## Background
An operator of laser cutting cells trims pressed steel parts in three shifts, with its own maintenance crew. It needs a floor-mounted six-axis industrial robot arm, delivered with a fibre laser cutting head. The same arm must also carry heavier tools when a cell is converted. About 400 arms a year are planned.

## Goals
- Payload 60 kg, with its centre of gravity up to 150 mm beyond the tool face and 100 mm to the side.
- Reach 2,040 mm from the first axis to the wrist centre.
- Top speeds of 150°/s on axes 1 to 3, 260°/s on axes 4 and 5, and 400°/s on axis 6.
- Travel of at least 330° on axis 1, ±300° on axes 4 and 6, and ±110° on axis 5.
- Repeatability ±0.05 mm.
- If control fails at full speed and load, axes 1 to 3 are stopped mechanically, and no main structural part has to be replaced afterwards.
- Any motor can be changed with the robot standing in its cell.

## Constraints
- Tool face to ISO 9409-1-100-6-M8.
- Base within 650 x 650 mm, on M20 anchors.
- Mass up to 950 kg with cutting head; lifted in one piece by crane.
- Metal dust and splashes: IP54.
- 400 V three-phase supply from a separate cabinet.
- Laser fibre, 12 mm gas hose and sensor cable come from an overhead balancer in the cell. A 24 V service line must end at a socket near the wrist.
- The maker has milling, turning, gear cutting, sheet-metal, welding and assembly shops. Its suppliers offer castings, forgings, mouldings, extrusions, heat treatment, grinding, drives and electrical parts.

## Design

## What a stretched arm asks for
The links are 275 mm from J1 to J2, 810 mm to J3, and a forearm of 930 mm set 225 mm above J3. Reach is 275 + 810 + √(225² + 930²) = 2,042 mm. The tool face lies 168 mm beyond the wrist centre.

J2 sets the size. With estimated link masses and centres, and the load at its full offset, it holds 9.81 × (174×0.40 + 96×0.90 + 46×1.46 + 17×1.79 + 60×2.10) ≈ 3,720 N m. Every kilogram at the wrist costs J2 another 17 N m.

## Where the drives sit

| Choice | Taken | Rejected | Reason |
|---|---|---|---|
| Holding J2 | Motor alone | Balancing cylinder | 3,800 N m rated just exceeds the estimated 3,720; a balancer adds seals and pivots to maintain |
| Driving J3 | Motor at the elbow | Motor on the turret with a parallel link | The link adds pivots with play and limits folding. Price: 69 kg of motor and reducer at 0.81 m, 550 N m at J2 |
| Driving the wrist | Two motors in the forearm | Motors behind the elbow with nested shafts | Long shafts wind up and couple J4 to the wrist. Price: 8 kg at 1.48 m, 116 N m at J2 |
| Large links | Sand castings | Weldments | 400 a year repays patterns; rings, ribs and gear rooms come in one piece |
| Tool lines | Direct from the balancer | Along the arm | No external line follows ±360° at both J4 and J6 |

## Six joints without separate main bearings
Each joint uses a bought cycloidal reducer whose own bearing pair carries the link; J5 alone has a further support on its far side. J2 and J3 are driven straight from their motors. J1 and J4 have offset motors and spur pairs, which leaves their centres free for cables.

| Axis | Need, N m | Rated / peak, N m | Speed at motor limit | Bearing tilting moment, N m |
|---|---|---|---|---|
| J1 | 4,200 to reach 150°/s in 0.5 s | 2,690 / 6,725 | 154°/s | 20,000 |
| J2 | 3,720 holding | 3,800 / 9,500 | 151°/s | 11,000 |
| J3 | 1,300 holding | 3,720 / 9,300 | 154°/s | 7,000 |
| J4 | 210 holding | 490 / 1,225 | 289°/s | 1,760 |
| J5 | 210 holding | 252 / 630 | 351°/s | 780 |
| J6 | 59 holding | 210 / 525 | 421°/s | 780 |

The J1 need is an estimated 800 kg m² × 5.24 rad/s². That same start tilts the J2 and J3 bearings by about 3.4 and 1.5 kN m. The stretched arm tilts J1 by about 5 kN m and J4 by 0.8 kN m at rest, or 1.2 kN m with that start. If J2 starts upward as fast, J4 gets 0.8 kN m + 153 kg m² × 5.24 rad/s² = 1.6 kN m, which its supplier must confirm. Peak torques exceed the reducers' rated torques, so their short-time ratings need the supplier's confirmation. J2 and J3 share one motor type, hence one spare.

## Iron below the elbow, aluminium above
J2 has 80 N m in hand. Another 6 kg in the forearm, 1.46 m out, would use it up. The elbow, forearm and wrist are therefore aluminium. Base, turret and lower arm are ductile iron, for stiffness.

Stress in work is low. The forearm's neck is Ø136 with a Ø112 bore: 1,600 N m over 133 cm³ gives 12 MPa, against a fatigue strength of about 60 MPa for A356-T6. Stiffness and castable walls set the sections.

| Pieces | Material | Process |
|---|---|---|
| Base, turret, lower arm | Ductile iron | Sand cast, milled |
| Elbow housing, forearm, wrist housing, gear covers | Aluminium A356 | Sand cast, milled |
| Gears | 16MnCr5 | Turned, hobbed, hardened, ground |
| Shafts, axles, trunnion, tubes, spacers, tool flange | Steel C45 | Turned; tubes also ground |
| Cable posts | 11SMnPb30 | Turned |
| Battery and socket plates | Steel S235 | Laser cut |
| Hatch lid | 6061-T6 | Laser cut |
| Pipe housings | 6061-T6 | Turned |
| Index blocks, guide riser and bar, tool blocks | 6061-T6 | Sawn, milled |
| Guide bracket | 5052-H32 | Laser cut, bent |
| Gaskets | NBR or gasket fibre | Cut from sheet |

Castings get 1.5° draft and 3 mm stock on most machined faces. The lower arm's two reducer seats are cut in one set-up, so J2 and J3 stay parallel.

## A wrist held on both sides
The wrist turns in a fork 162 mm wide. The J5 reducer holds it on one side, and a 6910 bearing on a hollow trunnion supports the other. The reducer alone locates it lengthwise; the 6910 floats. J6's drive passes through the trunnion to a mitre pair.

Each motor lies across the forearm, 102 mm from the other, and drives a train of module 2 gears under an oval cover. Idlers turn on fixed axles: nothing needs setting, but the play stays.

At J1, 0.14 mm of tooth play at 114 mm radius, divided by 35.6, becomes 0.07 mm at the wrist centre. At J5, four meshes of 0.08 mm give about 0.07 mm at the nozzle. Both appear on reversal, before the reducers' own play.

## Stopping a runaway
J2 and J3 strike single-use steel buffers 2° beyond their limits. Each folds at 70 kN, and is unscrewed and renewed.

| Stop | Estimated energy | Capacity |
|---|---|---|
| J2 backward | 3.0 kJ | 70 kN × 45 mm = 3.15 kJ |
| J2 forward, two buffers | 2.5 kJ | 2 × 70 kN × 18 mm = 2.52 kJ |
| J3, either way | 1.1 kJ | 1.26 kJ |

These energies hold with the load at the tool face. With the load at its full offset, a stretched J2 brings 60 kg × (2.10² − 1.94²) m² × (2.62 rad/s)² / 2 = 0.13 kJ more. That leaves the backward buffer almost nothing to spare, and the forward pair may fall short.

The stop itself is hard on the forearm. At J3, 1.1 kJ at 2.62 rad/s means 320 kg m², which 70 kN × 0.181 m slows at 40 rad/s². With the forearm stretched, that tilts J4's bearings by about 91 kg m² × 40 rad/s² = 3.6 kN m, twice their rating. The forward pair of J2 pushes at a slant and to one side of J2's bearings, and tilts them by about 18 kN m, against a rating of 11.

Each J3 buffer also presses on the elbow with 70 kN / 537 mm² = 130 MPa. A356 yields at about 85 MPa as cast and 165 MPa in T6: the elbow must be T6, with a wider steel plate under each buffer. Neither is in the model yet. The other castings have still to be worked out for these forces.

A motor that drives on after the failure adds up to 9.3 kN m × 18 / 181 = 0.9 kJ at J3, more than the buffer has to spare. It would push straight through a softer one: half of the 70 kN holds only 35 kN × 0.181 m = 6.3 kN m.

Before release, the buffers of J2 and J3 must therefore get a longer stroke at no less force, worked out for the load at full offset and for the motor's push until its power is cut. The supplier must confirm the reducers of J2 and J4 for the moments of such a stop, at J4 with the 0.8 kN m of its resting load on top, or stronger ones must be taken; J2 then has to carry the added weight.

The longer stroke may cost J2 and J3 some travel, for which the brief sets no figure. But the robot is lifted folded to J2 −90° and J3 75°: if either limit moves, its centre of gravity must be checked anew between the eyebolts.

J1 turns 370°, so a fixed stop would block part of its travel. The 330° asked for would leave room for one; I give that up for a full turn without a gap. It relies on the controller and the motor brake. The brief wants more: before release, J1 must get a trailing stop with buffers, which still lets it turn past 360° but takes room at the drum's rim. The buffers have to absorb 800 kg m² × (2.62 rad/s)² / 2 = 2.7 kJ plus the rotor's share and the motor's push, at a force that the bearings of J2 to J4 can bear. The model still has the short-stroke buffers at J2 and J3, and no stop at J1.

## Cables that twist on the axis
Power and signal sockets sit in a notch of the foot. The harness rises through J1's 68 mm tube, loops beside J2 and J3, and reaches the elbow. A separate wrist harness passes through J4. It twists over 426 mm: 360° / 0.426 m = 845°/m, for cable that bears 1,000. At J1 the twist is about 450°/m, for cable that bears 500.

A fixed bar carries the 24 V line to a socket beside the forearm. Its inner face is at 59 mm, and the head plate's edge passes at 54 mm when J4 and J6 are at zero.

## Assembly and repair
The J1 reducer goes under the turret and is bolted to the base from below, before the base is anchored. Changing it later means lifting the robot. Then come the J1 motor, J2 reducer and motor, lower arm, elbow and J4. The forearm arrives with its wrist built.

J1 to J4 motors come off from outside. Any link that the removed motor's brake held is propped first. Wrist motors leave through a hatch under the forearm, after the gear cover, the pinion and the idler next to it are off, as that idler covers two of the motor's screws. The J6 motor must come out before the J5 motor.

## Check against the brief

| Target | Verdict |
|---|---|
| 60 kg at the stated offsets | To be tested: J2's 2% margin in holding rests on estimated masses. J5 needs 210 of 252 N m. The masses must be worked out from the final parts; any excess calls for a stronger J2 motor or the balancing cylinder |
| Reach 2,040 mm | Met: 2,042 mm |
| Speeds | Met by gearing on all axes; acceleration to be tested |
| Travel | Met: 370°, ±360°, ±125°, ±360° for J1, J4, J5, J6. With J5 far bent, some J4 and J6 angles bring the head against forearm or guide bar; the cell program must exclude them |
| ±0.05 mm | To be tested; reversal play is the main risk on contours. Approached from both sides, J1 and J5 alone can add to 0.14 mm, beyond the 0.10 mm band: J1's motor needs a settable centre distance, and J5's train gears paired for less play |
| Mechanical stop, J1 to J3 | Missed on J1, and probably on J2 forward with the load at its full offset. J2 backward and J3 fall short while the motor still pushes, and are otherwise to be tested; the reducers of J2 and J4 can be overloaded in such a stop, and the elbow's buffer seats dented; all must be examined after it |
| Motors changed in the cell | Met, in the order above |
| ISO tool face | Met: six M8 on Ø100, Ø63 recess, Ø8 pin hole |
| Base within 650 x 650 mm, M20 | Met: about 586 x 560 mm with the cable gland |
| 950 kg, crane lift | Met: 826 kg with head; four M20 eyebolts. They stand 250 mm from the middle, and the folded lower arm with its harness reaches about 310 mm, so a wider spreader must lead the slings past it. Pulled aslant, up to 45°, each eyebolt still bears 860 kg. To be checked again if new buffers change the folded pose |
| IP54 | To be tested |
| 400 V | Met by all motors |
| 400 a year | Processes chosen for it; shop hours to be worked out; not costed |
| Three shifts | Not shown: the life of reducers and twisting cables must be worked out from the trimming cycle |
| Overhead lines, 24 V socket | Provided; the lines' path to the balancer is to be tested |

One casting risk remains: a shrinkage void of about 2 cm³ may form at the tip of the forearm's left cheek. The foundry must chill or feed that spot, and the first castings must be examined there.

design.py (build123d, millimetres) builds the pieces and their assembly, and ends with product, the parts list, where each made piece names the folder of its shop programs. Its other words: bodies: what moves as one, the first standing still; joins: how the copies of a body hold; joints: a tree, each at 0 in the pose drawn; stops: copies that meet at the end of a range; couples: gears, screws, belts and cables; order: each copy with the way it comes from, and how far; show: about six seconds of the product at work; stands: false if it is held, hung or bolted down; mounted: what a wall, door or bench holds; part_of: the larger machine; yearly: how many are made in a year; spec: the ratings, loads, sizes and flows of such a product; drives: what moves each axis; tools: tool points with their payload; harnesses: wires and cables with their ends, holds and runs, cut to length. Part 1 of 4:

FILE: design.py
"""Six-axis precision robot arm, 60 kg payload, 2,040 mm reach, with a laser cutting head."""
import math
from collections import namedtuple
from functools import cache

from build123d import *


# ---------------------------------------------------------------- axes
# Each link is drawn in its own frame: x forward, y to the robot's left, z up.
J2_FORWARD, J2_HEIGHT = 275, 565
ARM_LENGTH = 810  # J2 to J3
ELBOW_RISE = 225  # J3 to J4
FOREARM_LENGTH = 930  # J3 to J5, along J4
FLANGE_REACH = 168  # J5 to the tool face
HEADING, ARM_LEAN, FOREARM_DIP, WRIST_BEND = -90, 7, 51, 82
LIMITS = {"J1": (-185, 185), "J2": (-90, 135), "J3": (-190, 75), "J4": (-360, 360), "J5": (-125, 125), "J6": (-360, 360)}  # the controller's
OVERRUN = 2  # degrees from a limit of J2 or J3 to its buffer. J1 turns more than once round, and is limited by the controller alone

TURRET = Rot(0, 0, HEADING)
ARM = TURRET * Pos(J2_FORWARD, 0, J2_HEIGHT) * Rot(0, ARM_LEAN, 0)
ELBOW = ARM * Pos(0, 0, ARM_LENGTH) * Rot(0, FOREARM_DIP - ARM_LEAN, 0) * Pos(0, 0, ELBOW_RISE)  # the forearm's too
WRIST = ELBOW * Pos(FOREARM_LENGTH, 0, 0) * Rot(0, -WRIST_BEND, 0)

# ---------------------------------------------------------------- shop sizes
DRAFT = math.tan(math.radians(1.5))
STOCK = 3  # on cast faces that are machined
SPOT = 2  # depth of a spot face
LEAD_IN = 0.8
PLAY = 0.04  # off each shaft that slips into its bore
TIGHT = 0.02  # off each bore that a bearing is pressed into
DRILL_POINT = 140
PITCH = {4: 0.7, 5: 0.8, 6: 1, 8: 1.25, 10: 1.5, 12: 1.75, 16: 2, 20: 2.5}
TAP_DRILL = {4: 3.3, 5: 4.2, 6: 5, 8: 6.8, 10: 8.5, 12: 10.2, 16: 14, 20: 17.5}
CLEARANCE = {4: 4.5, 5: 5.5, 6: 6.6, 8: 9, 10: 11, 12: 13.5, 16: 17.5, 20: 22}
HEAD = {4: 7, 5: 8.5, 6: 10, 8: 13, 10: 16, 12: 18, 16: 24}  # ISO 4762
HEX_KEY = {4: 3, 5: 4, 6: 5, 8: 6, 10: 8, 12: 10, 16: 14}
KEY_ROOM = 0.3
O_RING_CORD, GROOVE_DEPTH, GROOVE_WIDTH, GASKET = 3, 2.4, 4, 0.5  # 20% squeeze
POST_THREAD = 10
RUBBER_GASKET = 1.5
DOWEL, TOOL_DOWEL, DOWEL_LENGTH = 8, 6, 16
DOWEL_OVERSIZE = 0.01  # ISO 2338, 8 m6
# The buffers are steel cans that fold at a steady force, and are renewed after a crash. Stretched, with 60 kg at top speed and with its rotor and its fall,
# J2 brings 3.0 kJ backward to a long one, and J3 1.1 kJ to a short one. Forward, with the forearm raised off the floor, J2 brings 2.5 kJ to two short ones
Buffer = namedtuple("Buffer", "length stroke")
LONG_BUFFER, SHORT_BUFFER = Buffer(64, 45), Buffer(32, 18)
BUFFER_DIAMETER, BUFFER_STUD, BUFFER_KILONEWTONS = 28, (10, 14), 70
KEY = {14: (5, 2), 24: (8, 3), 35: (10, 3)}  # DIN 6885 by shaft: width, height above the shaft


# ---------------------------------------------------------------- places and features
def facing(way, x=0, y=0, z=0):
    """A place whose z looks along one axis of its link."""
    normal = Vector(*(float(way[0] + "1") * (way[1] == axis) for axis in "XYZ"))
    return Plane((x, y, z), x_dir=(0, 1, 0) if way[1] == "X" else (1, 0, 0), z_dir=normal).location


FLIP = Rot(180, 0, 0)


def polar(radius, angle):
    return radius * math.cos(math.radians(angle)), radius * math.sin(math.radians(angle))


def bearing_to(x, y):
    return math.degrees(math.atan2(y, x))


def circle_of(at, diameter, count, first=None):
    """Places on a bolt circle, straddling the axes unless the first angle is given."""
    first = 180 / count if first is None else first
    return [at * Pos(*polar(diameter / 2, first + 360 * k / count)) for k in range(count)]


def slip(diameter):
    """A ground spigot that slips into a seat of this size."""
    return diameter - PLAY / 2 - diameter / 5000


def raised(places, height):
    return [place * Pos(0, 0, height) for place in places]


def oblong(x0, x1, y0, y1, radius=0):
    return [(x0, y0, radius), (x1, y0, radius), (x1, y1, radius), (x0, y1, radius)]


def slot(centre, width):
    """Along x, with the centres of its round ends so far to each side."""
    return oblong(-centre - width / 2, centre + width / 2, -width / 2, width / 2, width / 2)


def octagon(across, corner, radius=0):
    a, b = across / 2, across / 2 - corner
    return [(x, y, radius) for x, y in ((a, -b), (a, b), (b, a), (-b, a), (-a, b), (-a, -b), (-b, -a), (b, -a))]


def corners(points):
    """For each corner (x, y, radius) of a polygon: where its round begins, its middle and its end."""
    spots, out = [Vector(*p[:2]) for p in points], []
    for k, (here, point) in enumerate(zip(spots, points)):
        radius = point[2] if len(point) > 2 else 0
        back, on = (spots[k - 1] - here).normalized(), (spots[(k + 1) % len(spots)] - here).normalized()
        half = math.acos(max(-1, min(1, back.dot(on)))) / 2
        run = radius / math.tan(half)
        middle = here + (back + on).normalized() * (radius / math.sin(half) - radius) if radius else None
        out.append((here + back * run, middle, here + on * run))
    return out


def outline(points):
    """A sketch through corners (x, y) or (x, y, radius)."""
    rounds, edges = corners(points), []
    for (start, middle, end), (following, _, _) in zip(rounds, rounds[1:] + rounds[:1]):
        if middle is not None:
            edges.append(Edge.make_three_point_arc(start, middle, end))
        if (following - end).length > 1e-6:
            edges.append(Edge.make_line(end, following))
    return Face(Wire(edges))


def inset(points, by):
    """A counterclockwise polygon with its sides moved inward."""
    spots, out = [Vector(*p[:2]) for p in points], []
    for k, (here, point) in enumerate(zip(spots, points)):
        a, b = (here - spots[k - 1]).normalized(), (spots[(k + 1) % len(spots)] - here).normalized()
        moved = here + Vector(-a.Y - b.Y, a.X + b.X) * (by / (1 + a.dot(b)))
        radius = point[2] if len(point) > 2 else 0
        out.append((moved.X, moved.Y, radius and radius - by * math.copysign(1, a.cross(b).Z)))
    return out


def pad(points, low, high, at=Pos(), mode=Mode.ADD):
    """Extrudes an outline between two heights of a place."""
    return extrude(at * Pos(0, 0, low) * outline(points), high - low, dir=Plane(at).z_dir, mode=mode)


def drafted(points, low, parting, high, at=Pos(), mode=Mode.ADD):
    """Extrudes an outline both ways from the parting, with draft."""
    levels = sorted({low, parting, high})
    return loft([at * Pos(0, 0, h) * outline(inset(points, abs(h - parting) * DRAFT)) for h in levels], ruled=True, mode=mode)


def turn(profile, at=Pos(), mode=Mode.ADD, arc=360):
    """Revolves corners (radius, height) or (radius, height, round) about the z of a place."""
    return revolve(at * Rot(90, 0, 0) * outline(profile), Axis(at.position, Plane(at).z_dir), arc, mode=mode)


def ring(inner, outer, low, high, at=Pos(), mode=Mode.ADD):
    return turn(oblong(inner / 2, outer / 2, low, high), at, mode)


def seat(at, diameter, depth):
    """A bore below a face, with its lead-in."""
    r = diameter / 2
    turn([(0, -depth), (r, -depth), (r, -LEAD_IN), (r + LEAD_IN, 0), (0, 0)], at, Mode.SUBTRACT)


def slope(x, y, z, along, across):
    """A plane through a point, with its rise along x and along y."""
    return Plane((x, y, z), z_dir=(-along, -across, 1))


def blend(part, radius):
    """Fillets the seam that the last feature made."""
    fillet(part.edges(Select.NEW), radius)


Holes = namedtuple("Holes", "places drill depth thread thread_depth sink sink_depth fine reamed point", defaults=(0, 0, 0, 0, 0, False, DRILL_POINT))
Slots = namedtuple("Slots", "places outline size depth")


def tapped(places, size, depth, sink=0, sink_depth=0):
    return Holes(places, TAP_DRILL[size], depth + 3 * PITCH[size], size, depth, sink, sink_depth)


def ports(places, depth, thread_depth=None, sink=0, sink_depth=0):
    """Grease and gas ports, M10x1 to DIN 3852."""
    return Holes(places, 9, depth + 3, 10, thread_depth or depth, sink, sink_depth, 1)


def clear(places, size, depth, sink_depth=0):
    return Holes(places, CLEARANCE[size], depth, 0, 0, math.ceil(HEAD[size] * 1.1) * bool(sink_depth), sink_depth)


def dowel_slots(places, size=DOWEL, depth=10):
    """What a pilot or a first dowel centres, a dowel in a slot only clocks. The slot lies along x, which points to that centre"""
    half, length = (size + TIGHT) / 2, size + 3
    return Slots(places, oblong(-length / 2, length / 2, -half, half, size / 2 - 0.1), size, depth)


def second_of(pair, z=0):
    """The place of a pair's second dowel, with its x in line with the first."""
    (x0, y0), (x, y) = pair
    return [Pos(x, y, z) * Rot(0, 0, bearing_to(x - x0, y - y0))]


def dowel_holes(places, size=DOWEL, depth=11, tight=False):
    return Holes(places, size - TIGHT if tight else size + TIGHT, depth, reamed=True)


def zero_holes(*places):
    """Each joint has one in both its links. The pins of the mastering gauge enter the pair only when the joint stands at zero"""
    return Holes(places, 4, 7, reamed=True, point=118)


def stop_holes(seats, depth=BUFFER_STUD[1] + 4):
    return tapped(seats, BUFFER_STUD[0], depth)


def drill(*groups):
    """Cuts groups of holes, each with its counterbore, thread and drill point, and groups of slots."""
    tools = [place * Solid.extrude(outline(h.outline), (0, 0, -h.depth)) for h in groups if isinstance(h, Slots) for place in h.places]
    for h in (h for h in groups if isinstance(h, Holes)):
        steps = [(d / 2, z) for d, z in ((h.sink, h.sink_depth), (h.thread, h.thread_depth), (h.drill, h.depth)) if d]
        profile, top = [(0, 0)], 0
        for r, z in steps:
            profile += [(r, -top), (r, -z)]
            top = z
        profile.append((0, -top - h.drill / 2 / math.tan(math.radians(h.point / 2))))
        tool = Solid.revolve(Rot(90, 0, 0) * outline(profile), 360, Axis.Z)
        tools += [place * tool for place in h.places]
    add(tools, mode=Mode.SUBTRACT)


def keyed_bore(shaft, low, high):
    width, height = KEY[shaft]
    ring(0, shaft, low, high, mode=Mode.SUBTRACT)
    pad(oblong(0, shaft / 2 + height + KEY_ROOM, -width / 2, width / 2), low, high, mode=Mode.SUBTRACT)


# ---------------------------------------------------------------- bought drive units
# Motors: z = 0 is the flange face, the shaft points to +z.
Motor = namedtuple("Motor", "frame corner length flange cap spigot bolt_circle bolt shaft shaft_length draw_bolt")
J1_MOTOR = Motor(174, 43, 200, 18, 50, 114.3, 200, 12, 35, 60, 8)
ARM_MOTOR = J1_MOTOR._replace(length=230, cap=45)  # J2 and J3
J4_MOTOR = Motor(130, 32, 132, 14, 46, 110, 145, 8, 24, 58, 6)
WRIST_MOTOR = Motor(90, 22, 112, 10, 22, 80, 100, 6, 14, 33, 5)  # J5 and J6

# Reducers: z = 0 is the seat of the case flange, the carrier's face looks to +z.
Reducer = namedtuple("Reducer", "outside flange spigot tail body length carrier case_bolts carrier_bolts sunk input")
J1_REDUCER = Reducer(440, 38, 360, 10, 360, 98, 300, (400, 24, 12), (250, 12, 16), 13, 120)
J2_REDUCER = Reducer(356, 20, 284, 62, 272, 64, 236, (316, 24, 10), (190, 12, 16), 10.5, 56)
J3_REDUCER = Reducer(298, 20, 240, 62, 232, 58, 200, (268, 24, 10), (160, 12, 16), 10.5, 56)
J4_REDUCER = Reducer(232, 22, 192, 10, 198, 68, 180, (214, 16, 8), (164, 18, 8), 0, 76)
WRIST_REDUCER = Reducer(156, 12, 110, 4, 120, 44, 96, (140, 12, 6), (78, 6, 8), 0, 22)  # J5 and J6
# Their pairs of angular contact bearings, back to back: bore, outside, width and places
MAIN_BEARINGS = {J1_REDUCER: (280, 336, 26, (-2, 58)), J2_REDUCER: (212, 256, 22, (-54, 28)), J3_REDUCER: (180, 216, 20, (-54, 24)),
                 J4_REDUCER: (144, 176, 16, (-5, 24)), WRIST_REDUCER: (90, 110, 10, (7, 25))}
PILOT, SPIGOT_DEPTH = 3, 12  # how deep a carrier and a case sit in their castings

# ---------------------------------------------------------------- gears
MODULE = 2
# Off each ground tooth, so twice this in a mesh. The centres may close by 0.19 at J1 and J4, where spigots and seats stray by 0.12 at most,
# and by 0.11 in the wrist trains, whose seats are cut in one set-up and stray by 0.05
MAIN_BACKLASH, TRAIN_BACKLASH = 0.07, 0.04
J1_TEETH, J4_TEETH = (26, 114), (36, 92)
PINION_TEETH, IDLER_TEETH, J5_WHEEL_TEETH, WHEEL_TEETH = 24, 48, 36, 30
TRAIN_FROM, TRAIN_WIDTH, GEAR_HUB = 107, 14, 2  # the wrist trains, from the forearm's middle
J1_MOTOR_AT = polar(MODULE * sum(J1_TEETH) / 2, 255)
J4_MOTOR_AT = polar(MODULE * sum(J4_TEETH) / 2, 168)
J5_IDLER_X, J6_IDLER_X = ([FOREARM_LENGTH - MODULE * ((wheel + IDLER_TEETH) / 2 + k * IDLER_TEETH) for k in range(count)] for wheel, count in ((J5_WHEEL_TEETH, 3), (WHEEL_TEETH, 2)))
J5_MOTOR_X, J6_MOTOR_X = (idlers[-1] - MODULE * (IDLER_TEETH + PINION_TEETH) / 2 for idlers in (J5_IDLER_X, J6_IDLER_X))

# ---------------------------------------------------------------- seats of the drives, each in its link's frame
TURRET_BOTTOM, TURRET_TOP, PEDESTAL_TOP = 258, 315, 412
MOTOR_FACE, CASE_FACE, POCKET_FLOOR = 18, 106, 38  # across the J2 and J3 rings
GEARCASE_BACK, GEARCASE_FRONT = 234, 322
FORK_GAP, FOREARM_SIDE, WRIST_MOTOR_FACE = 80, 100, 88  # each from the middle
WRIST_NOSE = 82
J1_SEAT = facing("-Z", z=TURRET_BOTTOM)
J1_MOTOR_SEAT = facing("-Z", *J1_MOTOR_AT, PEDESTAL_TOP)
J2_AXIS = facing("+Y", J2_FORWARD, 0, J2_HEIGHT)
J3_AXIS = facing("+Y", z=-ELBOW_RISE)
J2_SEAT, J3_SEAT = raised([J2_AXIS, J3_AXIS], CASE_FACE)
J2_MOTOR_SEAT = J2_AXIS * Pos(0, 0, MOTOR_FACE) * Rot(0, 0, 180)
J3_MOTOR_SEAT = J3_AXIS * Pos(0, 0, MOTOR_FACE)
J4_AXIS = facing("+X")
J4_SEAT = facing("+X", GEARCASE_FRONT)
J4_MOTOR_SEAT = facing("+X", GEARCASE_BACK, *J4_MOTOR_AT) * Rot(0, 0, -90)
J5_SEAT = facing("+Y", FOREARM_LENGTH, -FORK_GAP)
J5_MOTOR_SEAT = facing("-Y", J5_MOTOR_X, -WRIST_MOTOR_FACE) * Rot(0, 0, -90)
J6_MOTOR_SEAT = facing("+Y", J6_MOTOR_X, WRIST_MOTOR_FACE) * Rot(0, 0, 90)
J6_SEAT = facing("+X", WRIST_NOSE)


def case_bolts(reducer, at):
    return circle_of(at, *reducer.case_bolts[:2])


def carrier_bolts(reducer, at):
    return circle_of(at, *reducer.carrier_bolts[:2])


def carrier_dowel(reducer, at):
    """Clocks a link to its carrier"""
    return [at * Pos(-reducer.carrier_bolts[0] / 2, 0)]


def motor_bolts(motor, at):
    return circle_of(at, motor.bolt_circle, 4)


def motor_ring_bore(motor):
    return round(motor.spigot + 8)


def motor_seat(at, motor, depth):
    """The bore for a motor's spigot, and the groove for the O-ring under its flange."""
    seat(at, motor.spigot, depth)
    inner = motor_ring_bore(motor) + O_RING_CORD - GROOVE_WIDTH
    ring(inner, inner + 2 * GROOVE_WIDTH, -GROOVE_DEPTH, 0, at, Mode.SUBTRACT)


def crank_ways(reducer, at):
    """The grease leaves a main reducer along its two cranks, between the carrier's bolts"""
    return circle_of(at, reducer.carrier_bolts[0], 2, 90)


def ring_ports(at):
    """Inlet and air vent of the J2 or J3 grease room, below and above the motor. The outlet lies beyond the reducer, in the arm's hub."""
    return ports(circle_of(at * FLIP, 206, 2, 90), POCKET_FLOOR - MOTOR_FACE + 3)


# ---------------------------------------------------------------- base
SOCKET_FLAT, NOTCH_HALF = 240, 136  # the sockets sit on a flat at the drum's rear, in a notch of the foot
FOOT, FOOT_HEIGHT = oblong(-245, 305, -280, 280, 12), 32
NOTCH = [(NOTCH_HALF, 280, 6), (NOTCH_HALF, SOCKET_FLAT - 6, 4), (-NOTCH_HALF, SOCKET_FLAT - 6, 4), (-NOTCH_HALF, 280, 6)]
DRUM_RADIUS, DRUM_HEIGHT, DRUM_WALL = 222, 216, 30
DECK_UNDER, DECK_SEAT, DECK_HOLE = 135, TURRET_BOTTOM - J1_REDUCER.length, 100
WELL_RADIUS = 192
BOX_FACE, BOX_HALF, BOX_HEIGHT = 249, 126, 158
INDEX_X, J1_ZERO = -241, 264
BATTERY_FACE = facing("-X", -BOX_FACE, 0, 82)
SOCKET_FACE = facing("+Y", 0, SOCKET_FLAT, 78)
BATTERY_WINDOW, SOCKET_WINDOW = oblong(-90, 90, -46, 42, 10), oblong(-108, 108, -54, 54, 8)
# Each window has a lug for the earths, which a straight driver reaches
EARTH_LUG, EARTH_LEDGE, EARTH_BAR_SCREWS = BATTERY_FACE * Pos(74, -30, -44), SOCKET_FACE * Pos(-94, 0, -20), (-42, 42)
# The J1 grease leaves under the reducer, through the deck to a plug in the drum
J1_DRAIN, J1_DRAIN_MOUTH = facing("+X", DRUM_RADIUS - 1, 0, (DECK_UNDER + DECK_SEAT) / 2), Pos(J1_REDUCER.carrier_bolts[0] / 2, 0, DECK_SEAT)
FLOOR_BOLTS, FLOOR_SPOT = [Pos(x, s * y, FOOT_HEIGHT) for x, y in ((-212, 185), (-170, 245), (230, 245), (272, 185)) for s in (1, -1)], 42
CLAMP_OFFSET, CLAMP_HEIGHT, SHORT_POST = 28, 18, 50  # a cable clamp's screw from its loop
BASE_POST = facing("-Z", CLAMP_OFFSET, 88, DECK_UNDER) * Rot(0, 0, 90)
BASE_HOLES = {
    "floor": Holes(FLOOR_BOLTS, CLEARANCE[20], FOOT_HEIGHT + 4),
    "bolt faces": Holes(FLOOR_BOLTS, FLOOR_SPOT, SPOT, point=180),
    # For four eyebolts DIN 580 M20 of 1,200 kg each, slung from a spreader. Folded to J1 90, J2 -90 and J3 75, the robot has its centre of gravity between them
    "eyebolts": tapped([Pos(x, y, FOOT_HEIGHT) for x, y in ((-120, -248), (180, -248), (-216, 250), (276, 250))], 20, FOOT_HEIGHT + 6, FLOOR_SPOT, SPOT),
    "drain": ports([J1_DRAIN], 97, 12),
    "drain mouth": Holes([J1_DRAIN_MOUTH], 9, 14),
    "carrier": clear(carrier_bolts(J1_REDUCER, facing("-Z", z=DECK_UNDER)), 16, 32, SPOT),
    "dowel": dowel_slots(carrier_dowel(J1_REDUCER, TURRET * Pos(0, 0, DECK_SEAT))),
    "battery plate": tapped([BATTERY_FACE * Pos(x, y) for x in (-108, 108) for y in (-60, 60)], 6, 14),
    "socket plate": tapped([SOCKET_FACE * Pos(x, y) for x in (-112, -40, 40, 112) for y in (-67, 67)], 6, 14),
    "index": tapped([Pos(INDEX_X, y, BOX_HEIGHT) for y in (-16, 16)], 6, 14),
    "post": tapped([BASE_POST], POST_THREAD, 29, 26, SPOT),
    "earth": tapped([EARTH_LUG], 6, 12, 20, SPOT),
    "earth bar": tapped([EARTH_LEDGE * Pos(0, y) for y in EARTH_BAR_SCREWS], 6, 16, 15, SPOT),
}


def base_room():
    """The core under the deck, with its windows and prints."""
    inside = DRUM_RADIUS - DRUM_WALL
    with BuildPart() as room:
        turn([(0, -40), (inside - 2, -40), (inside, -STOCK), (inside - 4, DECK_UNDER, 14), (0, DECK_UNDER)])
        for window, face in ((BATTERY_WINDOW, BATTERY_FACE), (SOCKET_WINDOW, SOCKET_FACE)):
            pad(window, -147, STOCK + 2, face)
        pad(oblong(-13, 30, -30, 13, 5), -26, 0, EARTH_LUG, Mode.SUBTRACT)
        pad(oblong(-30, 11, -60, 60), -30, 0, EARTH_LEDGE, Mode.SUBTRACT)
    return room.part


@cache
def base_casting():
    floor, hole = DECK_SEAT + PILOT, DECK_HOLE / 2
    with BuildPart() as casting:
        turn([(0, 0), (DRUM_RADIUS + 2, 0), (DRUM_RADIUS - 3, DRUM_HEIGHT, 3), (WELL_RADIUS + 2, DRUM_HEIGHT, 3), (WELL_RADIUS, floor, 6), (0, floor)])
        for face, way in ((BOX_FACE, "+X"), (SOCKET_FLAT, "-Y")):
            pad([(-BOX_HALF - 2, -STOCK), (BOX_HALF + 2, -STOCK), (BOX_HALF - 2, BOX_HEIGHT, 10), (2 - BOX_HALF, BOX_HEIGHT, 10)], -face - STOCK, -150, facing(way))
        drafted(FOOT[:3] + NOTCH + FOOT[3:], -STOCK, -STOCK, FOOT_HEIGHT)
        fillet(casting.edges(Select.NEW).filter_by(lambda e: e.length > 150 and abs(e.center().Z - FOOT_HEIGHT) < 1 and e.center().X > 0), 8)
        add(base_room(), mode=Mode.SUBTRACT)
        turn([(0, DECK_UNDER - 1), (hole, DECK_UNDER - 1), (hole + 1, floor), (0, floor)], mode=Mode.SUBTRACT)
    return casting.part


def make_base():
    with BuildPart() as base:
        add(base_casting())
        split(bisect_by=Plane.XY)
        seat(Pos(0, 0, DECK_SEAT + PILOT), J1_REDUCER.carrier, PILOT)
        split(bisect_by=Plane(BATTERY_FACE), keep=Keep.BOTTOM)
        pad(oblong(-BOX_HALF - 4, BOX_HALF + 4, -100, 100), 0, 2 * STOCK, SOCKET_FACE, Mode.SUBTRACT)
        drill(*BASE_HOLES.values())
    return base.part


# ---------------------------------------------------------------- turret
TURRET_RADIUS, GEAR_ROOM_TOP = 227, 298
J2_RING_RADIUS, J2_RING_FACE, J2_RECESS = 179, -8, 136
J2_RING = [(0, J2_RING_FACE), (J2_RING_RADIUS - 1, J2_RING_FACE, 7), (J2_RING_RADIUS, CASE_FACE + STOCK), (0, CASE_FACE + STOCK)]
PEDESTAL_RADIUS, PEDESTAL_BORE, PEDESTAL_PLATE = 66, 84, 18
WALL_FACE, WALL_BACK = 68, 98  # the rib behind the ring
RIB_SIDE = [(-195, 300), (180, 300), (230, 735), (120, 716, 400), (-112, 618, 30), (-195, 450, 100)]  # x, z
RIB_HOLLOW = [(-220, 290), (88, 290), (88, 604, 50), (-220, 604)]
RIB_POCKETS = [[(106, 330, 12), (156, 330, 12), (156, 424, 10), (106, 484, 9)], [(-30, 627, 7), (98, 627, 8), (133, 697, 8)]]  # in its back
# A keel carries the ring. Its chin runs from the disc's rim up to the ring, and goes on to the left under the shelf of the J2 stop. Sections: y, then x and z of root and tip.
CHIN = [(-30, (200, 315), (366, 416)), (WALL_BACK, (198, 276), (386, 430)), (148, (200, 276), (360, 376)), (200, (190, 286), (340, 366))]
KEEL_LEDGE, KEEL_LEDGE_TOP = [(160, -28), (226, -28), (360, J2_RING_FACE + 3), (360, 10), (160, 10)], slope(226, -28, 378, 0.22, 0.38)
CHIN_POCKETS = [(oblong(10, 42, 336, 378, 10), 176), (oblong(62, 90, 350, 380, 10), 210)]  # y and z, and the x of the floor
# On the right the rim rises to the keel as a cheek, under two sloping faces and with a step beside the keel.
CHEEK = [(92, -240), (240, -240), (240, 60), (170, 60), (170, 4), (92, 4)]
CHEEK_TOPS, CHEEK_WALL = (slope(0, 0, 386, 0.18, 0.38), slope(218, 0, 384, -0.2, 0)), 20
CHEEK_STEP = (oblong(-70, -24, 318, 372, 6), 204)
CHEEK_HOLLOW = [(60, -125), (140, -125, 30), (184, -70, 30), (184, J2_RING_FACE - 4, 10), (60, J2_RING_FACE - 4)]  # open to the rear
SIDE_PADS, REAR_BEAM = oblong(-125, 100, -231, 231, 6), oblong(-300, -192, -236, 236, 6)
PAD_LOW, TURRET_PARTING, PAD_HIGH = 274, 278, 313
GATE_SPOT = facing("-Z", -299, 0, 294)  # where the gate is milled off
CABLE_WINDOW = (-95, 400, 60)  # x, z, diameter
PIPE_BOLTS, PIPE_SPOT, PIPE_FOOT = 96, 112, 332
J1_TUBE, J1_SEAL = (75, 68), (75, 100, 10)
CLAMP_PLANE = 274  # the outer clamps of the arm's harness stand on it
POST_FOOT = 96
J2_POST = J2_AXIS * Rot(0, 0, 120) * Pos(238, -CLAMP_OFFSET, POST_FOOT)
# Forward, the arm's flank lies down on two buffers on a shelf beside the keel
J2_CENTRE = Pos(J2_FORWARD, 0, J2_HEIGHT)
FRONT_FLANK, REAR_FLANK = Pos(132, 175, 147) * Rot(0, -15, 0) * Rot(0, 0, -21.5), Pos(-111, 192, 277) * Rot(0, 12, 0) * Rot(0, 0, 7)
J2_FRONT_STOPS = [J2_CENTRE * Rot(0, LIMITS["J2"][1] + OVERRUN, 0) * FRONT_FLANK * facing("-X", SHORT_BUFFER.length, s * 16, -s * 4) for s in (-1, 1)]
J2_REAR_STOP = J2_CENTRE * Rot(0, LIMITS["J2"][0] - OVERRUN, 0) * REAR_FLANK * facing("+X", -LONG_BUFFER.length)
SHELF = [(136, 270), (400, 270), (400, 378), (240, 378)]  # x, z
J2_INDEX, J2_INDEX_SCREWS = (-16, 16, -8, 38, 12), (-9, 9)
J2_INDEX_AT = Rot(0, 13, 0) * Pos(0, 90, J2_RING_RADIUS + 3)
TURRET_HOLES = {
    "J1 case": tapped(case_bolts(J1_REDUCER, J1_SEAT), 12, 24),
    "J1 motor": tapped(motor_bolts(J1_MOTOR, J1_MOTOR_SEAT * FLIP), 12, 22),
    "J2 case": Holes(case_bolts(J2_REDUCER, J2_SEAT), 8.5, 62, 10, 24),
    "J2 face": Holes([p for p in case_bolts(J2_REDUCER, J2_AXIS * Pos(0, 0, J2_RING_FACE) * FLIP) if p.position.Z > 450], 9, 60),
    "J2 motor": tapped(motor_bolts(ARM_MOTOR, J2_MOTOR_SEAT * FLIP), 12, 24),
    "pads": tapped([facing(way, x + dx, s * y, 293 + dz) for way, s in (("-Y", -1), ("+Y", 1)) for x, y in ((52, 231), (-84, 231), (-246, 236)) for dx, dz in ((-26, 8), (-26, -8), (0, 0), (26, 0))], 8, 14),
    "beam": tapped([facing("-Z", -265, y, PAD_LOW) for y in (-60, 60, 200)], 10, 43),  # they hold the casting on the mill; the robot is lifted by its base
    "prow": tapped([facing("+X", TURRET_RADIUS, -4, 318), Pos(164, -26, 395) * Rot(0, 11, 0)], 8, 10),
    "grease": ports([Pos(x, y, TURRET_TOP) for x, y in ((-140, 10), (-40, 150), (30, 150))], 21),
    "J2 grease": ring_ports(J2_MOTOR_SEAT),
    "J2 post": tapped([J2_POST * Pos(0, 0, 4)], POST_THREAD, 28, 26, 4),
    "pipe": tapped(circle_of(Pos(0, 0, PIPE_FOOT), PIPE_BOLTS, 4), 6, 12),
    "stops": stop_holes([*J2_FRONT_STOPS, J2_REAR_STOP]),
    "index": tapped([J2_CENTRE * J2_INDEX_AT * Pos(x, 0) for x in J2_INDEX_SCREWS], 5, 10),
    "zero": zero_holes(facing("-Y", 0, -TURRET_RADIUS, J1_ZERO)),
}


def ring_hollows(at, face, recess, reducer):
    """The motor's recess, the reducer's pocket and the hole between them, as cast."""
    pocket, hole, floor = reducer.spigot / 2 - STOCK, ARM_MOTOR.spigot / 2 - STOCK, MOTOR_FACE - STOCK
    turn([(0, face - 60), (recess + 3, face - 60), (recess, floor, 3), (hole, floor), (hole + 0.6, POCKET_FLOOR), (pocket - 2, POCKET_FLOOR, 4),
          (pocket, CASE_FACE + STOCK + 1), (0, CASE_FACE + STOCK + 1)], at, Mode.SUBTRACT)


def ring_seats(at, radius, reducer):
    ring(0, 2 * radius + 2, CASE_FACE, CASE_FACE + 2 * STOCK, at, Mode.SUBTRACT)
    seat(at * Pos(0, 0, CASE_FACE), reducer.spigot, SPIGOT_DEPTH)
    ring(0, MOTOR_SPOT, MOTOR_FACE - 2 * STOCK, MOTOR_FACE, at, Mode.SUBTRACT)
    motor_seat(at * Pos(0, 0, MOTOR_FACE) * FLIP, ARM_MOTOR, POCKET_FLOOR - MOTOR_FACE + 1)


MOTOR_SPOT = 228  # the faced circle under a main motor


def under_cheek_tops(plan, low, wall=0):
    with BuildPart() as body:
        pad(plan, low, 430)
        for top in CHEEK_TOPS:
            split(bisect_by=top.offset(-wall), keep=Keep.BOTTOM)
    return body.part


def chin(rows):
    return loft([facing("-Y", y=y) * outline([root, tip, (170, 450), (130, root[1])]) for y, root, tip in rows], ruled=True)


@cache
def gear_room():
    """The core for the J1 gears, the cable way and the pedestal's bore, with its prints."""
    low, gears = TURRET_BOTTOM - STOCK, J1_REDUCER.spigot / 2 - STOCK
    with BuildPart() as room:
        turn([(0, low - 30), (gears - 2, low - 30), (gears, low), (gears - 2, GEAR_ROOM_TOP, 4), (42, GEAR_ROOM_TOP), (41, PIPE_FOOT + STOCK), (0, PIPE_FOOT + STOCK)])
        ring(0, PEDESTAL_BORE, GEAR_ROOM_TOP - 20, PEDESTAL_TOP + 15, Pos(*J1_MOTOR_AT))
    return room.part


@cache
def turret_casting():
    side, low, under = facing("-Y"), TURRET_BOTTOM - STOCK, PEDESTAL_TOP - PEDESTAL_PLATE
    with BuildPart() as pillar:
        x, y, z = J2_REAR_STOP.position
        drafted(oblong(x - 30, x + 30, y - 25, y + 25, 9), PAD_HIGH - 4, PAD_HIGH - 4, z + 14)
        split(bisect_by=Plane(J2_REAR_STOP), keep=Keep.BOTTOM)
    with BuildPart() as rib:
        pad(RIB_SIDE, -WALL_BACK, -J2_RING_FACE - 1, side)
        fillet(rib.edges().filter_by(Plane.XZ).filter_by(lambda e: e.center().Z > 310 and e.center().X < 200), 6)
        pad(RIB_HOLLOW, -WALL_FACE, 20, side, Mode.SUBTRACT)
        pad([(WALL_FACE - 11, 305), (WALL_BACK + 11, 305), (WALL_BACK + 11, TURRET_TOP), (WALL_BACK, TURRET_TOP, 10), (WALL_BACK, 326),
             (WALL_FACE, 326), (WALL_FACE, TURRET_TOP, 10), (WALL_FACE - 11, TURRET_TOP)], -186, 100, facing("+X"))  # its root
    with BuildPart() as lugs:
        for plan in (SIDE_PADS, REAR_BEAM):
            drafted(plan, PAD_LOW, TURRET_PARTING, PAD_HIGH)
        fillet(lugs.faces().filter_by(Plane.XY).edges(), 3)
    with BuildPart() as sides:
        pad(KEEL_LEDGE, 270, 440)
        split(bisect_by=KEEL_LEDGE_TOP, keep=Keep.BOTTOM)
        pad(oblong(160, 400, J2_RING_FACE + 1, 120), 270, 460)
    with BuildPart() as keel:
        chin(CHIN[:2])
        add(sides.part, mode=Mode.INTERSECT)
    with BuildPart() as shelf:
        chin(CHIN[1:])
        pad(SHELF, -220, 0, side, Mode.INTERSECT)
        split(bisect_by=Plane(J2_FRONT_STOPS[0]), keep=Keep.BOTTOM)
        fillet(shelf.faces().sort_by(Axis.Y)[-1].edges(), 4)
    with BuildPart() as air:
        pad(oblong(-250, 250, -250, 250), TURRET_TOP, 440)
        add(under_cheek_tops(CHEEK, 300), mode=Mode.SUBTRACT)
    with BuildPart() as casting:
        turn([(0, low), (J1_REDUCER.outside / 2 + 1, low), (TURRET_RADIUS - 0.4, TURRET_BOTTOM + 4), (TURRET_RADIUS, TURRET_PARTING), (TURRET_RADIUS - 4, 426), (0, 426)], Rot(0, 0, 180))
        add(air.part, mode=Mode.SUBTRACT)
        fillet(casting.edges(Select.NEW).filter_by(lambda e: e.center().Z > TURRET_TOP + 1 and e.center().Y < 0), 3)
        turn([(0, TURRET_TOP - 1), (PEDESTAL_RADIUS + 9, TURRET_TOP - 1), (PEDESTAL_RADIUS + 9, TURRET_TOP), (PEDESTAL_RADIUS, TURRET_TOP, 8),
              (PEDESTAL_RADIUS, under, 12), (PEDESTAL_RADIUS + 14, under), (PEDESTAL_RADIUS + 14, under + 1), (0, under + 1)], Pos(*J1_MOTOR_AT))
        pad(octagon(J1_MOTOR.frame + 2, 8, 6), under, PEDESTAL_TOP + STOCK, Pos(*J1_MOTOR_AT))
        add([lugs.part, rib.part, keel.part, shelf.part, pillar.part])
        add(under_cheek_tops(CHEEK_HOLLOW, TURRET_TOP, CHEEK_WALL), mode=Mode.SUBTRACT)
        for pocket in RIB_POCKETS:
            pad(pocket, -CASE_FACE, -18, side, Mode.SUBTRACT)
        for pocket, floor in (*CHIN_POCKETS, CHEEK_STEP):
            pad(pocket, floor, 340, facing("+X"), Mode.SUBTRACT)
        ring(0, PIPE_SPOT + 4, TURRET_TOP - 1, PIPE_FOOT + STOCK)
        pad(oblong(-19, 19, -12, 13, 4), -8, 0, J2_CENTRE * J2_INDEX_AT)
        turn(J2_RING, J2_AXIS)
        ring_hollows(J2_AXIS, J2_RING_FACE, J2_RECESS, J2_REDUCER)
        add(gear_room(), mode=Mode.SUBTRACT)
        ring(0, CABLE_WINDOW[2], 50, 110, facing("+Y", CABLE_WINDOW[0], 0, CABLE_WINDOW[1]), Mode.SUBTRACT)
        blend(casting, 6)
    return casting.part


def make_turret():
    with BuildPart() as turret:
        add(turret_casting())
        split(bisect_by=Plane.XY.offset(TURRET_BOTTOM))
        seat(J1_SEAT, J1_REDUCER.spigot, SPIGOT_DEPTH)
        seat(facing("-Z", z=GEAR_ROOM_TOP), *J1_SEAL[1:])
        ring(0, PIPE_SPOT + 6, PIPE_FOOT, PIPE_FOOT + 2 * STOCK, mode=Mode.SUBTRACT)
        pad(octagon(J1_MOTOR.frame + 4, 4), -2 * STOCK, 0, J1_MOTOR_SEAT, Mode.SUBTRACT)
        motor_seat(J1_MOTOR_SEAT * FLIP, J1_MOTOR, 6)
        ring_seats(J2_AXIS, J2_RING_RADIUS, J2_REDUCER)
        pad(oblong(-30, 0, -60, 60, 10), 0, 30, GATE_SPOT, Mode.SUBTRACT)
        drill(*TURRET_HOLES.values())
    return turret.part


# ---------------------------------------------------------------- lower arm
ARM_FACE, ARM_PARTING, ARM_WALL = 129, 214, 16
# height, inner face, outer face, the inner face's width to the front and to the rear, half width at the parting
SHANK = [(40, 134, 244, 146, 146, 172), (120, 132, 245, 122, 126, 155), (200, 132, 247, 100, 111, 134), (280, 137, 251, 84, 102, 113),
         (360, 142, 256, 76, 93, 96), (440, 144, 259, 74, 82, 86), (520, 146, 260, 74, 71, 81), (600, 146, 259, 72, 68, 80),
         (680, 142, 257, 88, 82, 102), (760, 138, 256, 116, 116, 138)]
# A long bevel relieves the front edge for the folded forearm, and runs out above the hub in a three-cornered facet: its corners, and a point far up the bevel.
FACET, BEVEL_TOP = [(98, 132, 204), (50, 138, 294), (93, 199, 324)], (60, 146, 580)
BEVEL_REACH = [(0, 190), (200, 190), (200, 750), (0, 510)]  # x, z: it also runs out under the stop lug
Hub = namedtuple("Hub", "height radius back web blend reducer")
HUBS = [Hub(0, 180, 250, 28, 2, J2_REDUCER), Hub(ARM_LENGTH, 152, 262, 26, 6, J3_REDUCER)]
CORE_HOLES, CORE_HOLE = [(-20, 278), (0, 540)], 46  # x, z
STOP_LUG_HALF, STOP_LUG_DROP, STOP_LUG_ROOT = 76, 181, 190  # from the arm's middle, from J3, and across
STOP_LUG = oblong(-STOP_LUG_HALF, STOP_LUG_HALF, STOP_LUG_DROP - ARM_LENGTH - 27, STOP_LUG_DROP - ARM_LENGTH + 27, 22)  # its ends meet the elbow's two buffers
ARM_CLAMPS = [facing("+Y", CLAMP_OFFSET, CLAMP_PLANE, z) * Rot(0, 0, 90) for z in (260, 550)]


def hub_seat(hub):
    return CASE_FACE + hub.reducer.length


ARM_HOLES = {
    **{name: clear(carrier_bolts(hub.reducer, facing("+Y", 0, hub_seat(hub) + hub.web, hub.height)), hub.reducer.carrier_bolts[2], hub.web + 4, SPOT)
       for name, hub in zip(("J2 carrier", "J3 carrier"), HUBS)},
    "dowels": dowel_slots([place for hub in HUBS for place in carrier_dowel(hub.reducer, facing("-Y", 0, hub_seat(hub), hub.height))]),
    "jack": tapped([place for hub in HUBS for place in circle_of(facing("+Y", 0, hub_seat(hub) + hub.web, hub.height), 70, 2, 0)], 10, 26),  # to push it off a carrier
    "drains": ports([crank_ways(hub.reducer, facing("+Y", 0, hub_seat(hub) + hub.web, hub.height))[0] for hub in HUBS], 29, 12),
    "clamps": tapped(ARM_CLAMPS, 8, 16),
    "index": tapped([facing("-Y", x, 130, z) for x, z in ((40, 252), (58, 240), (26, 226), (52, 214))], 8, 24),
    "transport": tapped([facing("-Y", -8, 122, 622)], 12, 18),  # for the shipping brace
    "zero": zero_holes(J2_INDEX_AT * facing("-Y", 0, 41, J2_INDEX[4] / 2), facing("-X", -HUBS[1].radius, 145, ARM_LENGTH)),
}


def shank_section(row, wall=0):
    z, inner, outer, front, rear, half = row
    back = [(half - wall, ARM_PARTING), (half - wall - 1.5, outer - wall, 20 - wall)]
    return Pos(0, 0, z) * outline([(front - wall, inner + wall, 12), *back, *((-x, *rest) for x, *rest in reversed(back)), (wall - rear, inner + wall, 12)])


def bevel_cut(wall=0):
    """What the bevel and its facet take off the shank, or off its core."""
    low, inner, tip = map(Vector, FACET)
    with BuildPart() as cut:
        pad(BEVEL_REACH, -270, -100, facing("-Y"))
        for normal in ((tip - inner).cross(Vector(BEVEL_TOP) - inner), (low - inner).cross(tip - inner)):
            split(bisect_by=Plane(inner, z_dir=normal).offset(-wall))
    return cut.part


@cache
def arm_room():
    """The shank's core, with its two prints."""
    with BuildPart() as room:
        loft([shank_section(row, ARM_WALL) for row in SHANK])
        pad([(-200, 105), (0, 175, 160), (200, 105), (200, 730), (0, 660, 130), (-200, 730)], -300, -100, facing("-Y"), Mode.INTERSECT)
        add(bevel_cut(ARM_WALL), mode=Mode.SUBTRACT)
        for x, z in CORE_HOLES:
            turn([(0, 95), (CORE_HOLE / 2 - 1, 95), (CORE_HOLE / 2 + 1, 175), (0, 175)], facing("+Y", x, 0, z))
    return room.part


@cache
def arm_body():
    with BuildPart() as body:
        loft([shank_section(row) for row in SHANK])
        for hub in HUBS:
            turn([(0, ARM_FACE), (hub.radius - 1.2, ARM_FACE), (hub.radius, ARM_PARTING), (hub.radius - 1.5, hub.back, 8), (0, hub.back)], facing("+Y", z=hub.height))
            blend(body, hub.blend)
        drafted(STOP_LUG, 122, STOP_LUG_ROOT, STOP_LUG_ROOT, facing("+Y"))
        blend(body, 3)
        add(bevel_cut(), mode=Mode.SUBTRACT)
        for clamp in ARM_CLAMPS:
            turn([(0, -40), (22, -40), (17, 0, 3), (0, 0)], clamp)
            blend(body, 8)
        for hub in HUBS:
            at, floor, well = facing("+Y", z=hub.height), hub_seat(hub), hub.reducer.body / 2 + 4
            turn([(0, ARM_FACE - 10), (well + 1.5, ARM_FACE - 10), (well, floor - PILOT, 3), (57, floor - PILOT), (55, floor + 6, 3), (0, floor + 6)], at, Mode.SUBTRACT)
            turn([(0, floor + hub.web), (well - 14, floor + hub.web, 10), (well - 4, hub.back + 1), (0, hub.back + 1)], at, Mode.SUBTRACT)
            blend(body, 6)
    return body.part


def make_lower_arm():
    with BuildPart() as arm:
        add(arm_body())
        add(arm_room(), mode=Mode.SUBTRACT)
        for hub in HUBS:
            seat(facing("-Y", 0, hub_seat(hub) - PILOT, hub.height), hub.reducer.carrier, PILOT)
        drill(*ARM_HOLES.values())
    return arm.part


# ---------------------------------------------------------------- elbow housing
J3_RING_RADIUS, J3_RING_FACE, J3_RECESS = 152, -20, 119
BARREL_RADIUS, GEARCASE_WALL = 118, 16
WEB = [(-105, -170), (60, -320), (163, -226, 80), (300, -108), (300, -52), (-60, -52, 40)]  # x, z
WEB_POCKET = [(-140, -225), (92, -225), (294, -90), (294, -30), (-140, -30)]  # it leaves a rib along the web's lower edge
POCKET_END, POCKET_END_FACE = [(250, -125), (296, -90), (250, -90)], 30  # fills the pocket's tip under the barrel
RIB_ROUND, RIB_BARREL_FILLET, RIB_RING_FILLET = 7, 6, 8
FIN = [(-90, -130), (250, -100), (250, 62), (100, 38, 120), (-12, 52, 50), (-96, -36, 30)]
FIN_RIM_FACE = 50  # a rim round the fin's top and rear, and a rib across it, leave two bays
FIN_ROOT_FILLET = 10  # where the fin's rim and back meet the barrel
FIN_BAYS = [[(-78, -140), (62, -140), (62, 28, 8), (-7, 37, 36), (-82, -42, 16)], [(74, -140), (260, -140), (260, 49), (100, 24, 134), (74, 27, 6)]]
# The pinion's square case meets the barrel in a waist: y, z
GEARCASE = [(-178, -28, 14), (-122, -28, 14), (-70, -84), (-40, 104), (-84, 81, 30), (-178, 81, 14)]
GEARCASE_NOSE, GEARCASE_PLUG = 314, Pos(284, -128, 86)
WEB_FACE, WEB_BACK, FIN_FACE, FIN_BACK = -12, 100, 68, 94
MOTOR_BOSS, MOTOR_BOSS_DEPTH = 136, 26
WEB_WINDOW = (197, -99, 56)  # x, z, diameter: an M40 plug passes beside the bundle
FIN_PAD = facing("-Y", -30, FIN_RIM_FACE - 2, 8)
ELBOW_CLAMP = Pos(0, 42, J3_RING_RADIUS + 4 - ELBOW_RISE) * Rot(0, 0, 180)  # on a pad on the ring
J4_TUBE, J4_SEAL = (40, 34), (40, 55, 8)
BRACKET_X, BRACKET_Y, BRACKET_FOOT = 300, (-40, 40), 122  # two bosses on the barrel
J3_POST = J3_AXIS * Rot(0, 0, -23) * Pos(174, -CLAMP_OFFSET, POST_FOOT)
J3_STOPS = [Pos(0, 0, -ELBOW_RISE) * Rot(0, -limit - s * OVERRUN, 0) * facing(way, s * (STOP_LUG_HALF - 1 + SHORT_BUFFER.length), 136, -STOP_LUG_DROP)
            for limit, s, way in zip(LIMITS["J3"], (-1, 1), ("+X", "-X"))]
# One boss round the window carries both buffers; its outline lies about the line midway between them
STOP_BOSS_AT, STOP_BOSS_TOP = J3_AXIS * Rot(0, 0, -90 - sum(LIMITS["J3"]) / 2), 153
STOP_BOSS = [(191, -46, 3), (218, -73.5, 8), (282, -36, 36), (282, 36, 36), (218, 73.5, 8), (191, 46, 3)]
# Toward the barrel the boss's foot flares, and meets a haunch that leads from the fin's back up to the barrel's rim
BOSS_FLARE, BOSS_FLARE_AT = [(0, 90), (72, 90), (36, 110, 14), (33, 124), (0, 124)], STOP_BOSS_AT * Pos(246, -15)
HAUNCH_FOOT, HAUNCH_LENGTH, HAUNCH_FROM, HAUNCH_ARC = 90, 70, -37, 35
ELBOW_HOLES = {
    "J3 case": Holes(case_bolts(J3_REDUCER, J3_SEAT), 8.5, 66, 10, 24),
    "J3 face": Holes(case_bolts(J3_REDUCER, J3_AXIS * Pos(0, 0, J3_RING_FACE) * FLIP), 9, 64),
    "J3 motor": tapped(motor_bolts(ARM_MOTOR, J3_MOTOR_SEAT * FLIP), 12, 24),
    "J4 case": tapped(case_bolts(J4_REDUCER, J4_SEAT), 8, 22),
    "J4 motor": tapped(motor_bolts(J4_MOTOR, J4_MOTOR_SEAT * FLIP), 8, 20),
    "pipe": tapped(circle_of(facing("-X", GEARCASE_BACK), PIPE_BOLTS, 4), 6, 19),
    "side pad": tapped([facing("-Y", GEARCASE_BACK + 13, J4_MOTOR_AT[0] - MOTOR_BOSS / 2, J4_MOTOR_AT[1] + z) for z in (-36, 36)], 8, 10),
    "index": tapped([facing("-Y", x, -112, -78) for x in (268, 292)], 6, 10),
    "clamp": tapped([ELBOW_CLAMP], 8, 16),
    "fin pad": tapped([FIN_PAD * Pos(x, y) for x, y in ((-4, -11), (14, -11), (14, 7))], 6, 12),
    "J3 grease": ring_ports(J3_MOTOR_SEAT),
    "grease": ports([GEARCASE_PLUG], 24, 14, 18, 3),
    "drains": ports([facing("-X", GEARCASE_BACK - STOCK, *polar(80, a)) for a in (60, 110, 228)], 23),
    "bracket": tapped([Pos(BRACKET_X, y, BRACKET_FOOT) for y in BRACKET_Y], 8, 17),
    "J3 post": tapped([J3_POST * Pos(0, 0, 4)], POST_THREAD, 24, 26, 4),
    "stops": stop_holes(J3_STOPS),
    "zero": zero_holes(facing("-X", 2 - J3_RING_RADIUS, 92, -ELBOW_RISE), facing("+Y", GEARCASE_FRONT - 14, BARREL_RADIUS)),
}

@cache
def elbow_room():
    """The J4 gear room, with a print at each end."""
    inside, floor = J4_REDUCER.spigot / 2, GEARCASE_BACK + GEARCASE_WALL
    with BuildPart() as room:
        turn([(0, 168), (23, 178), (23, floor), (inside + 2, floor, 5), (inside + 2, 303), (inside - STOCK, 308), (inside - STOCK, 375), (0, 400)], J4_AXIS)
        turn([(0, 224), (43, 224), (43, 297, 3), (11, 297), (10, 305), (0, 305)], facing("+X", 0, *J4_MOTOR_AT))
    return room.part


def along_rib(edge):
    return edge.center().X > 100 and edge.center().Z < -140


@cache
def elbow_casting():
    side, back, motor = facing("-Y"), GEARCASE_BACK - STOCK, facing("+X", 0, *J4_MOTOR_AT)
    with BuildPart() as gearcase:
        pad(GEARCASE, back, GEARCASE_NOSE, J4_AXIS)
        fillet(gearcase.faces().sort_by(Axis.X)[-1].edges().filter_by(lambda e: e.center().Y < -100), 8)
    with BuildPart() as fin:
        pad(FIN, -FIN_BACK, -FIN_RIM_FACE, side)
        fillet(fin.edges().filter_by(Plane.XZ), 6)
        for bay in FIN_BAYS:
            pad(bay, -FIN_FACE, 0, side, Mode.SUBTRACT)
    with BuildPart() as casting:
        drafted(WEB, -WEB_BACK, 0, -WEB_FACE, side)
        pad(WEB_POCKET, -FIN_FACE, 20, side, Mode.SUBTRACT)
        fillet(casting.edges().filter_by(Plane.XZ).filter_by(lambda e: along_rib(e) and round(e.center().Y) in (WEB_FACE, WEB_BACK)), RIB_ROUND)
        add(fin.part)
        ring(0, 2 * BARREL_RADIUS, back, GEARCASE_FRONT + STOCK, J4_AXIS)
        seam = casting.edges(Select.NEW)
        fillet(seam.filter_by(lambda e: e.center().Z > -10), FIN_ROOT_FILLET)
        fillet(seam.filter_by(lambda e: e.center().Y < 0), RIB_BARREL_FILLET)
        pad(POCKET_END, -FIN_FACE - 1, -POCKET_END_FACE, side)
        fillet(casting.edges().filter_by(lambda e: along_rib(e) and round(e.center().Y) == FIN_FACE), RIB_ROUND)
        add(gearcase.part)
        blend(casting, 8)
        pad(octagon(MOTOR_BOSS, 7, 5), back, GEARCASE_BACK + MOTOR_BOSS_DEPTH, motor)
        drafted(oblong(255, 305, -91, -65, 11), 60, 60, 112, side)
        turn([(0, -8), (17, -8), (14, 0, 2), (0, 0)], GEARCASE_PLUG)
        for y in BRACKET_Y:
            pad(oblong(BRACKET_X - 20, BRACKET_X + 17, y - 10, y + 10, 6), 100, BRACKET_FOOT)
            blend(casting, 3)
        turn([(0, J3_RING_FACE), (J3_RING_RADIUS - 0.5, J3_RING_FACE, 6), (J3_RING_RADIUS, 0), (J3_RING_RADIUS - 3, CASE_FACE + STOCK), (0, CASE_FACE + STOCK)], J3_AXIS)
        fillet(casting.edges(Select.NEW).filter_by(lambda e: e.center().Y < 0), RIB_RING_FILLET)
        ring_hollows(J3_AXIS, J3_RING_FACE, J3_RECESS, J3_REDUCER)
        turn(BOSS_FLARE, BOSS_FLARE_AT)
        turn([(HAUNCH_FOOT, back - HAUNCH_LENGTH), (BARREL_RADIUS, back), (HAUNCH_FOOT, back)], J4_AXIS * Rot(0, 0, HAUNCH_FROM), arc=HAUNCH_ARC)
        drafted(STOP_BOSS, FIN_BACK - 4, FIN_BACK - 4, STOP_BOSS_TOP, STOP_BOSS_AT)
        ring(0, WEB_WINDOW[2], -20, STOP_BOSS_TOP + 1, facing("+Y", WEB_WINDOW[0], 0, WEB_WINDOW[1]), Mode.SUBTRACT)
        blend(casting, 5)
        drafted([(-26, -20, 6), (24, -20, 6), (24, 30, 6)], -24, -24, 0, FIN_PAD)
        pad(oblong(-13, 13, -13, CLAMP_OFFSET + 10, 4), -9, 0, ELBOW_CLAMP)
        add(elbow_room(), mode=Mode.SUBTRACT)
    return casting.part


def make_elbow_housing():
    with BuildPart() as elbow:
        add(elbow_casting())
        ring_seats(J3_AXIS, J3_RING_RADIUS, J3_REDUCER)
        ring(0, 2 * BARREL_RADIUS + 10, 0, 2 * STOCK, J4_SEAT, Mode.SUBTRACT)
        seat(J4_SEAT, J4_REDUCER.spigot, SPIGOT_DEPTH + 8)
        seat(facing("+X", GEARCASE_BACK + GEARCASE_WALL), *J4_SEAL[1:])
        pad(oblong(-70, 70, -70, 70, 10), -2 * STOCK, 0, J4_MOTOR_SEAT, Mode.SUBTRACT)
        ring(0, PIPE_SPOT, -2 * STOCK, 0, facing("+X", GEARCASE_BACK), Mode.SUBTRACT)
        motor_seat(J4_MOTOR_SEAT * FLIP, J4_MOTOR, 6)
        for stop in J3_STOPS:
            pad(oblong(-BUFFER_DIAMETER / 2 - 1, 20, -30, 30), 0, 5, stop, Mode.SUBTRACT)
        drill(*ELBOW_HOLES.values())
    return elbow.part


# ---------------------------------------------------------------- forearm and its covers
FOREARM_ROOT = GEARCASE_FRONT + J4_REDUCER.length
ROOT_RADIUS, ROOT_FACE, ROOT_SPOT, NECK_RADIUS = 97, 406, 147, 68
OVAL_REAR, OVAL_RADIUS = 583, 84  # the oval's rear centre, and its radius at the seam
FORK_ROOT, FORK_WALL, FOREARM_WALL = 794, 18, 12
MOTOR_ROOM_HALF, MOTOR_SPOT_SMALL = 86, 122
HATCH, HATCH_FACE, HATCH_RIM = (572, 768), -89, 16
TOP_PADS, TOP_PAD_HEIGHT = (602, 768), 90
COVER_HEIGHT, COVER_EDGE, COVER_ROOM, COVER_SEAT = 40, 28, (60, 33), 14
SCREW_RADIUS = 70
COVER_SCREWS = [(OVAL_REAR + k * (FOREARM_LENGTH - OVAL_REAR) / 4, s * SCREW_RADIUS) for k in range(5) for s in (1, -1)]
COVER_SCREWS += [(x + polar(SCREW_RADIUS, a)[0], polar(SCREW_RADIUS, a)[1]) for x, angles in ((OVAL_REAR, (120, 150, 210, 240)), (FOREARM_LENGTH, (30, 0, -30))) for a in angles]
OVAL_MIDDLE = (OVAL_REAR + FOREARM_LENGTH) / 2
TRUNNION_BORE, TRUNNION_BOLTS, AXLE_SPIGOT = 56, 78, (12, 3)
TRUNNION_SEAT = facing("+Y", FOREARM_LENGTH, FOREARM_SIDE)
TRUNNION_SCREWS = [Pos(*polar(TRUNNION_BOLTS / 2, a)) for a in (-105, -35, 35, 105)]
IDLER_SEATS = [facing("-Y", x, -FOREARM_SIDE) for x in J5_IDLER_X] + [facing("+Y", x, FOREARM_SIDE) for x in J6_IDLER_X]
HATCH_SEAT = facing("-Z", sum(HATCH) / 2, 0, HATCH_FACE)
HATCH_HALF = (HATCH[1] - HATCH[0]) / 2
HATCH_SCREWS = [Pos(s * x, t * y) for x, y in ((106, 31), (106, 93), (35, 93)) for s in (1, -1) for t in (1, -1)]
FOREARM_CLAMP = facing("-Y", 594, MOTOR_ROOM_HALF, -52)  # behind the J5 motor
J5_ZERO = Rot(0, 60, 0)
FOREARM_HOLES = {
    "root": clear(carrier_bolts(J4_REDUCER, facing("-X", FOREARM_ROOT)), 8, 17),
    "dowel": dowel_slots(carrier_dowel(J4_REDUCER, facing("-X", FOREARM_ROOT))),
    "index": tapped([facing("-Y", ROOT_FACE - 8, -ROOT_RADIUS - 3, z) for z in (-6, 6)], 4, 5),
    "zero": zero_holes(facing("+Y", ROOT_FACE - 8, ROOT_RADIUS), Pos(FOREARM_LENGTH) * J5_ZERO * facing("+X", OVAL_RADIUS + 0.5, 91)),
    "right cover": tapped([facing("-Y", x, -FOREARM_SIDE, z) for x, z in COVER_SCREWS], 6, 13),
    "left cover": tapped([facing("+Y", x, FOREARM_SIDE, z) for x, z in COVER_SCREWS], 6, 13),
    "J5 case": clear(case_bolts(WRIST_REDUCER, facing("-Y", FOREARM_LENGTH, -FOREARM_SIDE)), 6, 24, 7),
    "J5 motor": clear(motor_bolts(WRIST_MOTOR, facing("-Y", J5_MOTOR_X, -FOREARM_SIDE)), 6, 15),
    "J6 motor": clear(motor_bolts(WRIST_MOTOR, facing("+Y", J6_MOTOR_X, FOREARM_SIDE)), 6, 15),
    "axles": tapped(IDLER_SEATS, 6, 23, *AXLE_SPIGOT),
    "trunnion": tapped([TRUNNION_SEAT * place for place in TRUNNION_SCREWS], 5, 13),
    "top pads": tapped([Pos(x, y, TOP_PAD_HEIGHT) for x in TOP_PADS for y in (-23, 0, 23)], 8, 9),
    "hatch": tapped([HATCH_SEAT * place for place in HATCH_SCREWS], 5, 10),
    "clamp": tapped([FOREARM_CLAMP * Pos(0, 0, MOTOR_ROOM_HALF - FOREARM_SIDE) * FLIP], 8, FOREARM_SIDE - MOTOR_ROOM_HALF + 3),
}


def oval(radius, shift=0):
    return oblong(OVAL_REAR - radius - shift, FOREARM_LENGTH + radius - shift, -radius, radius, radius)
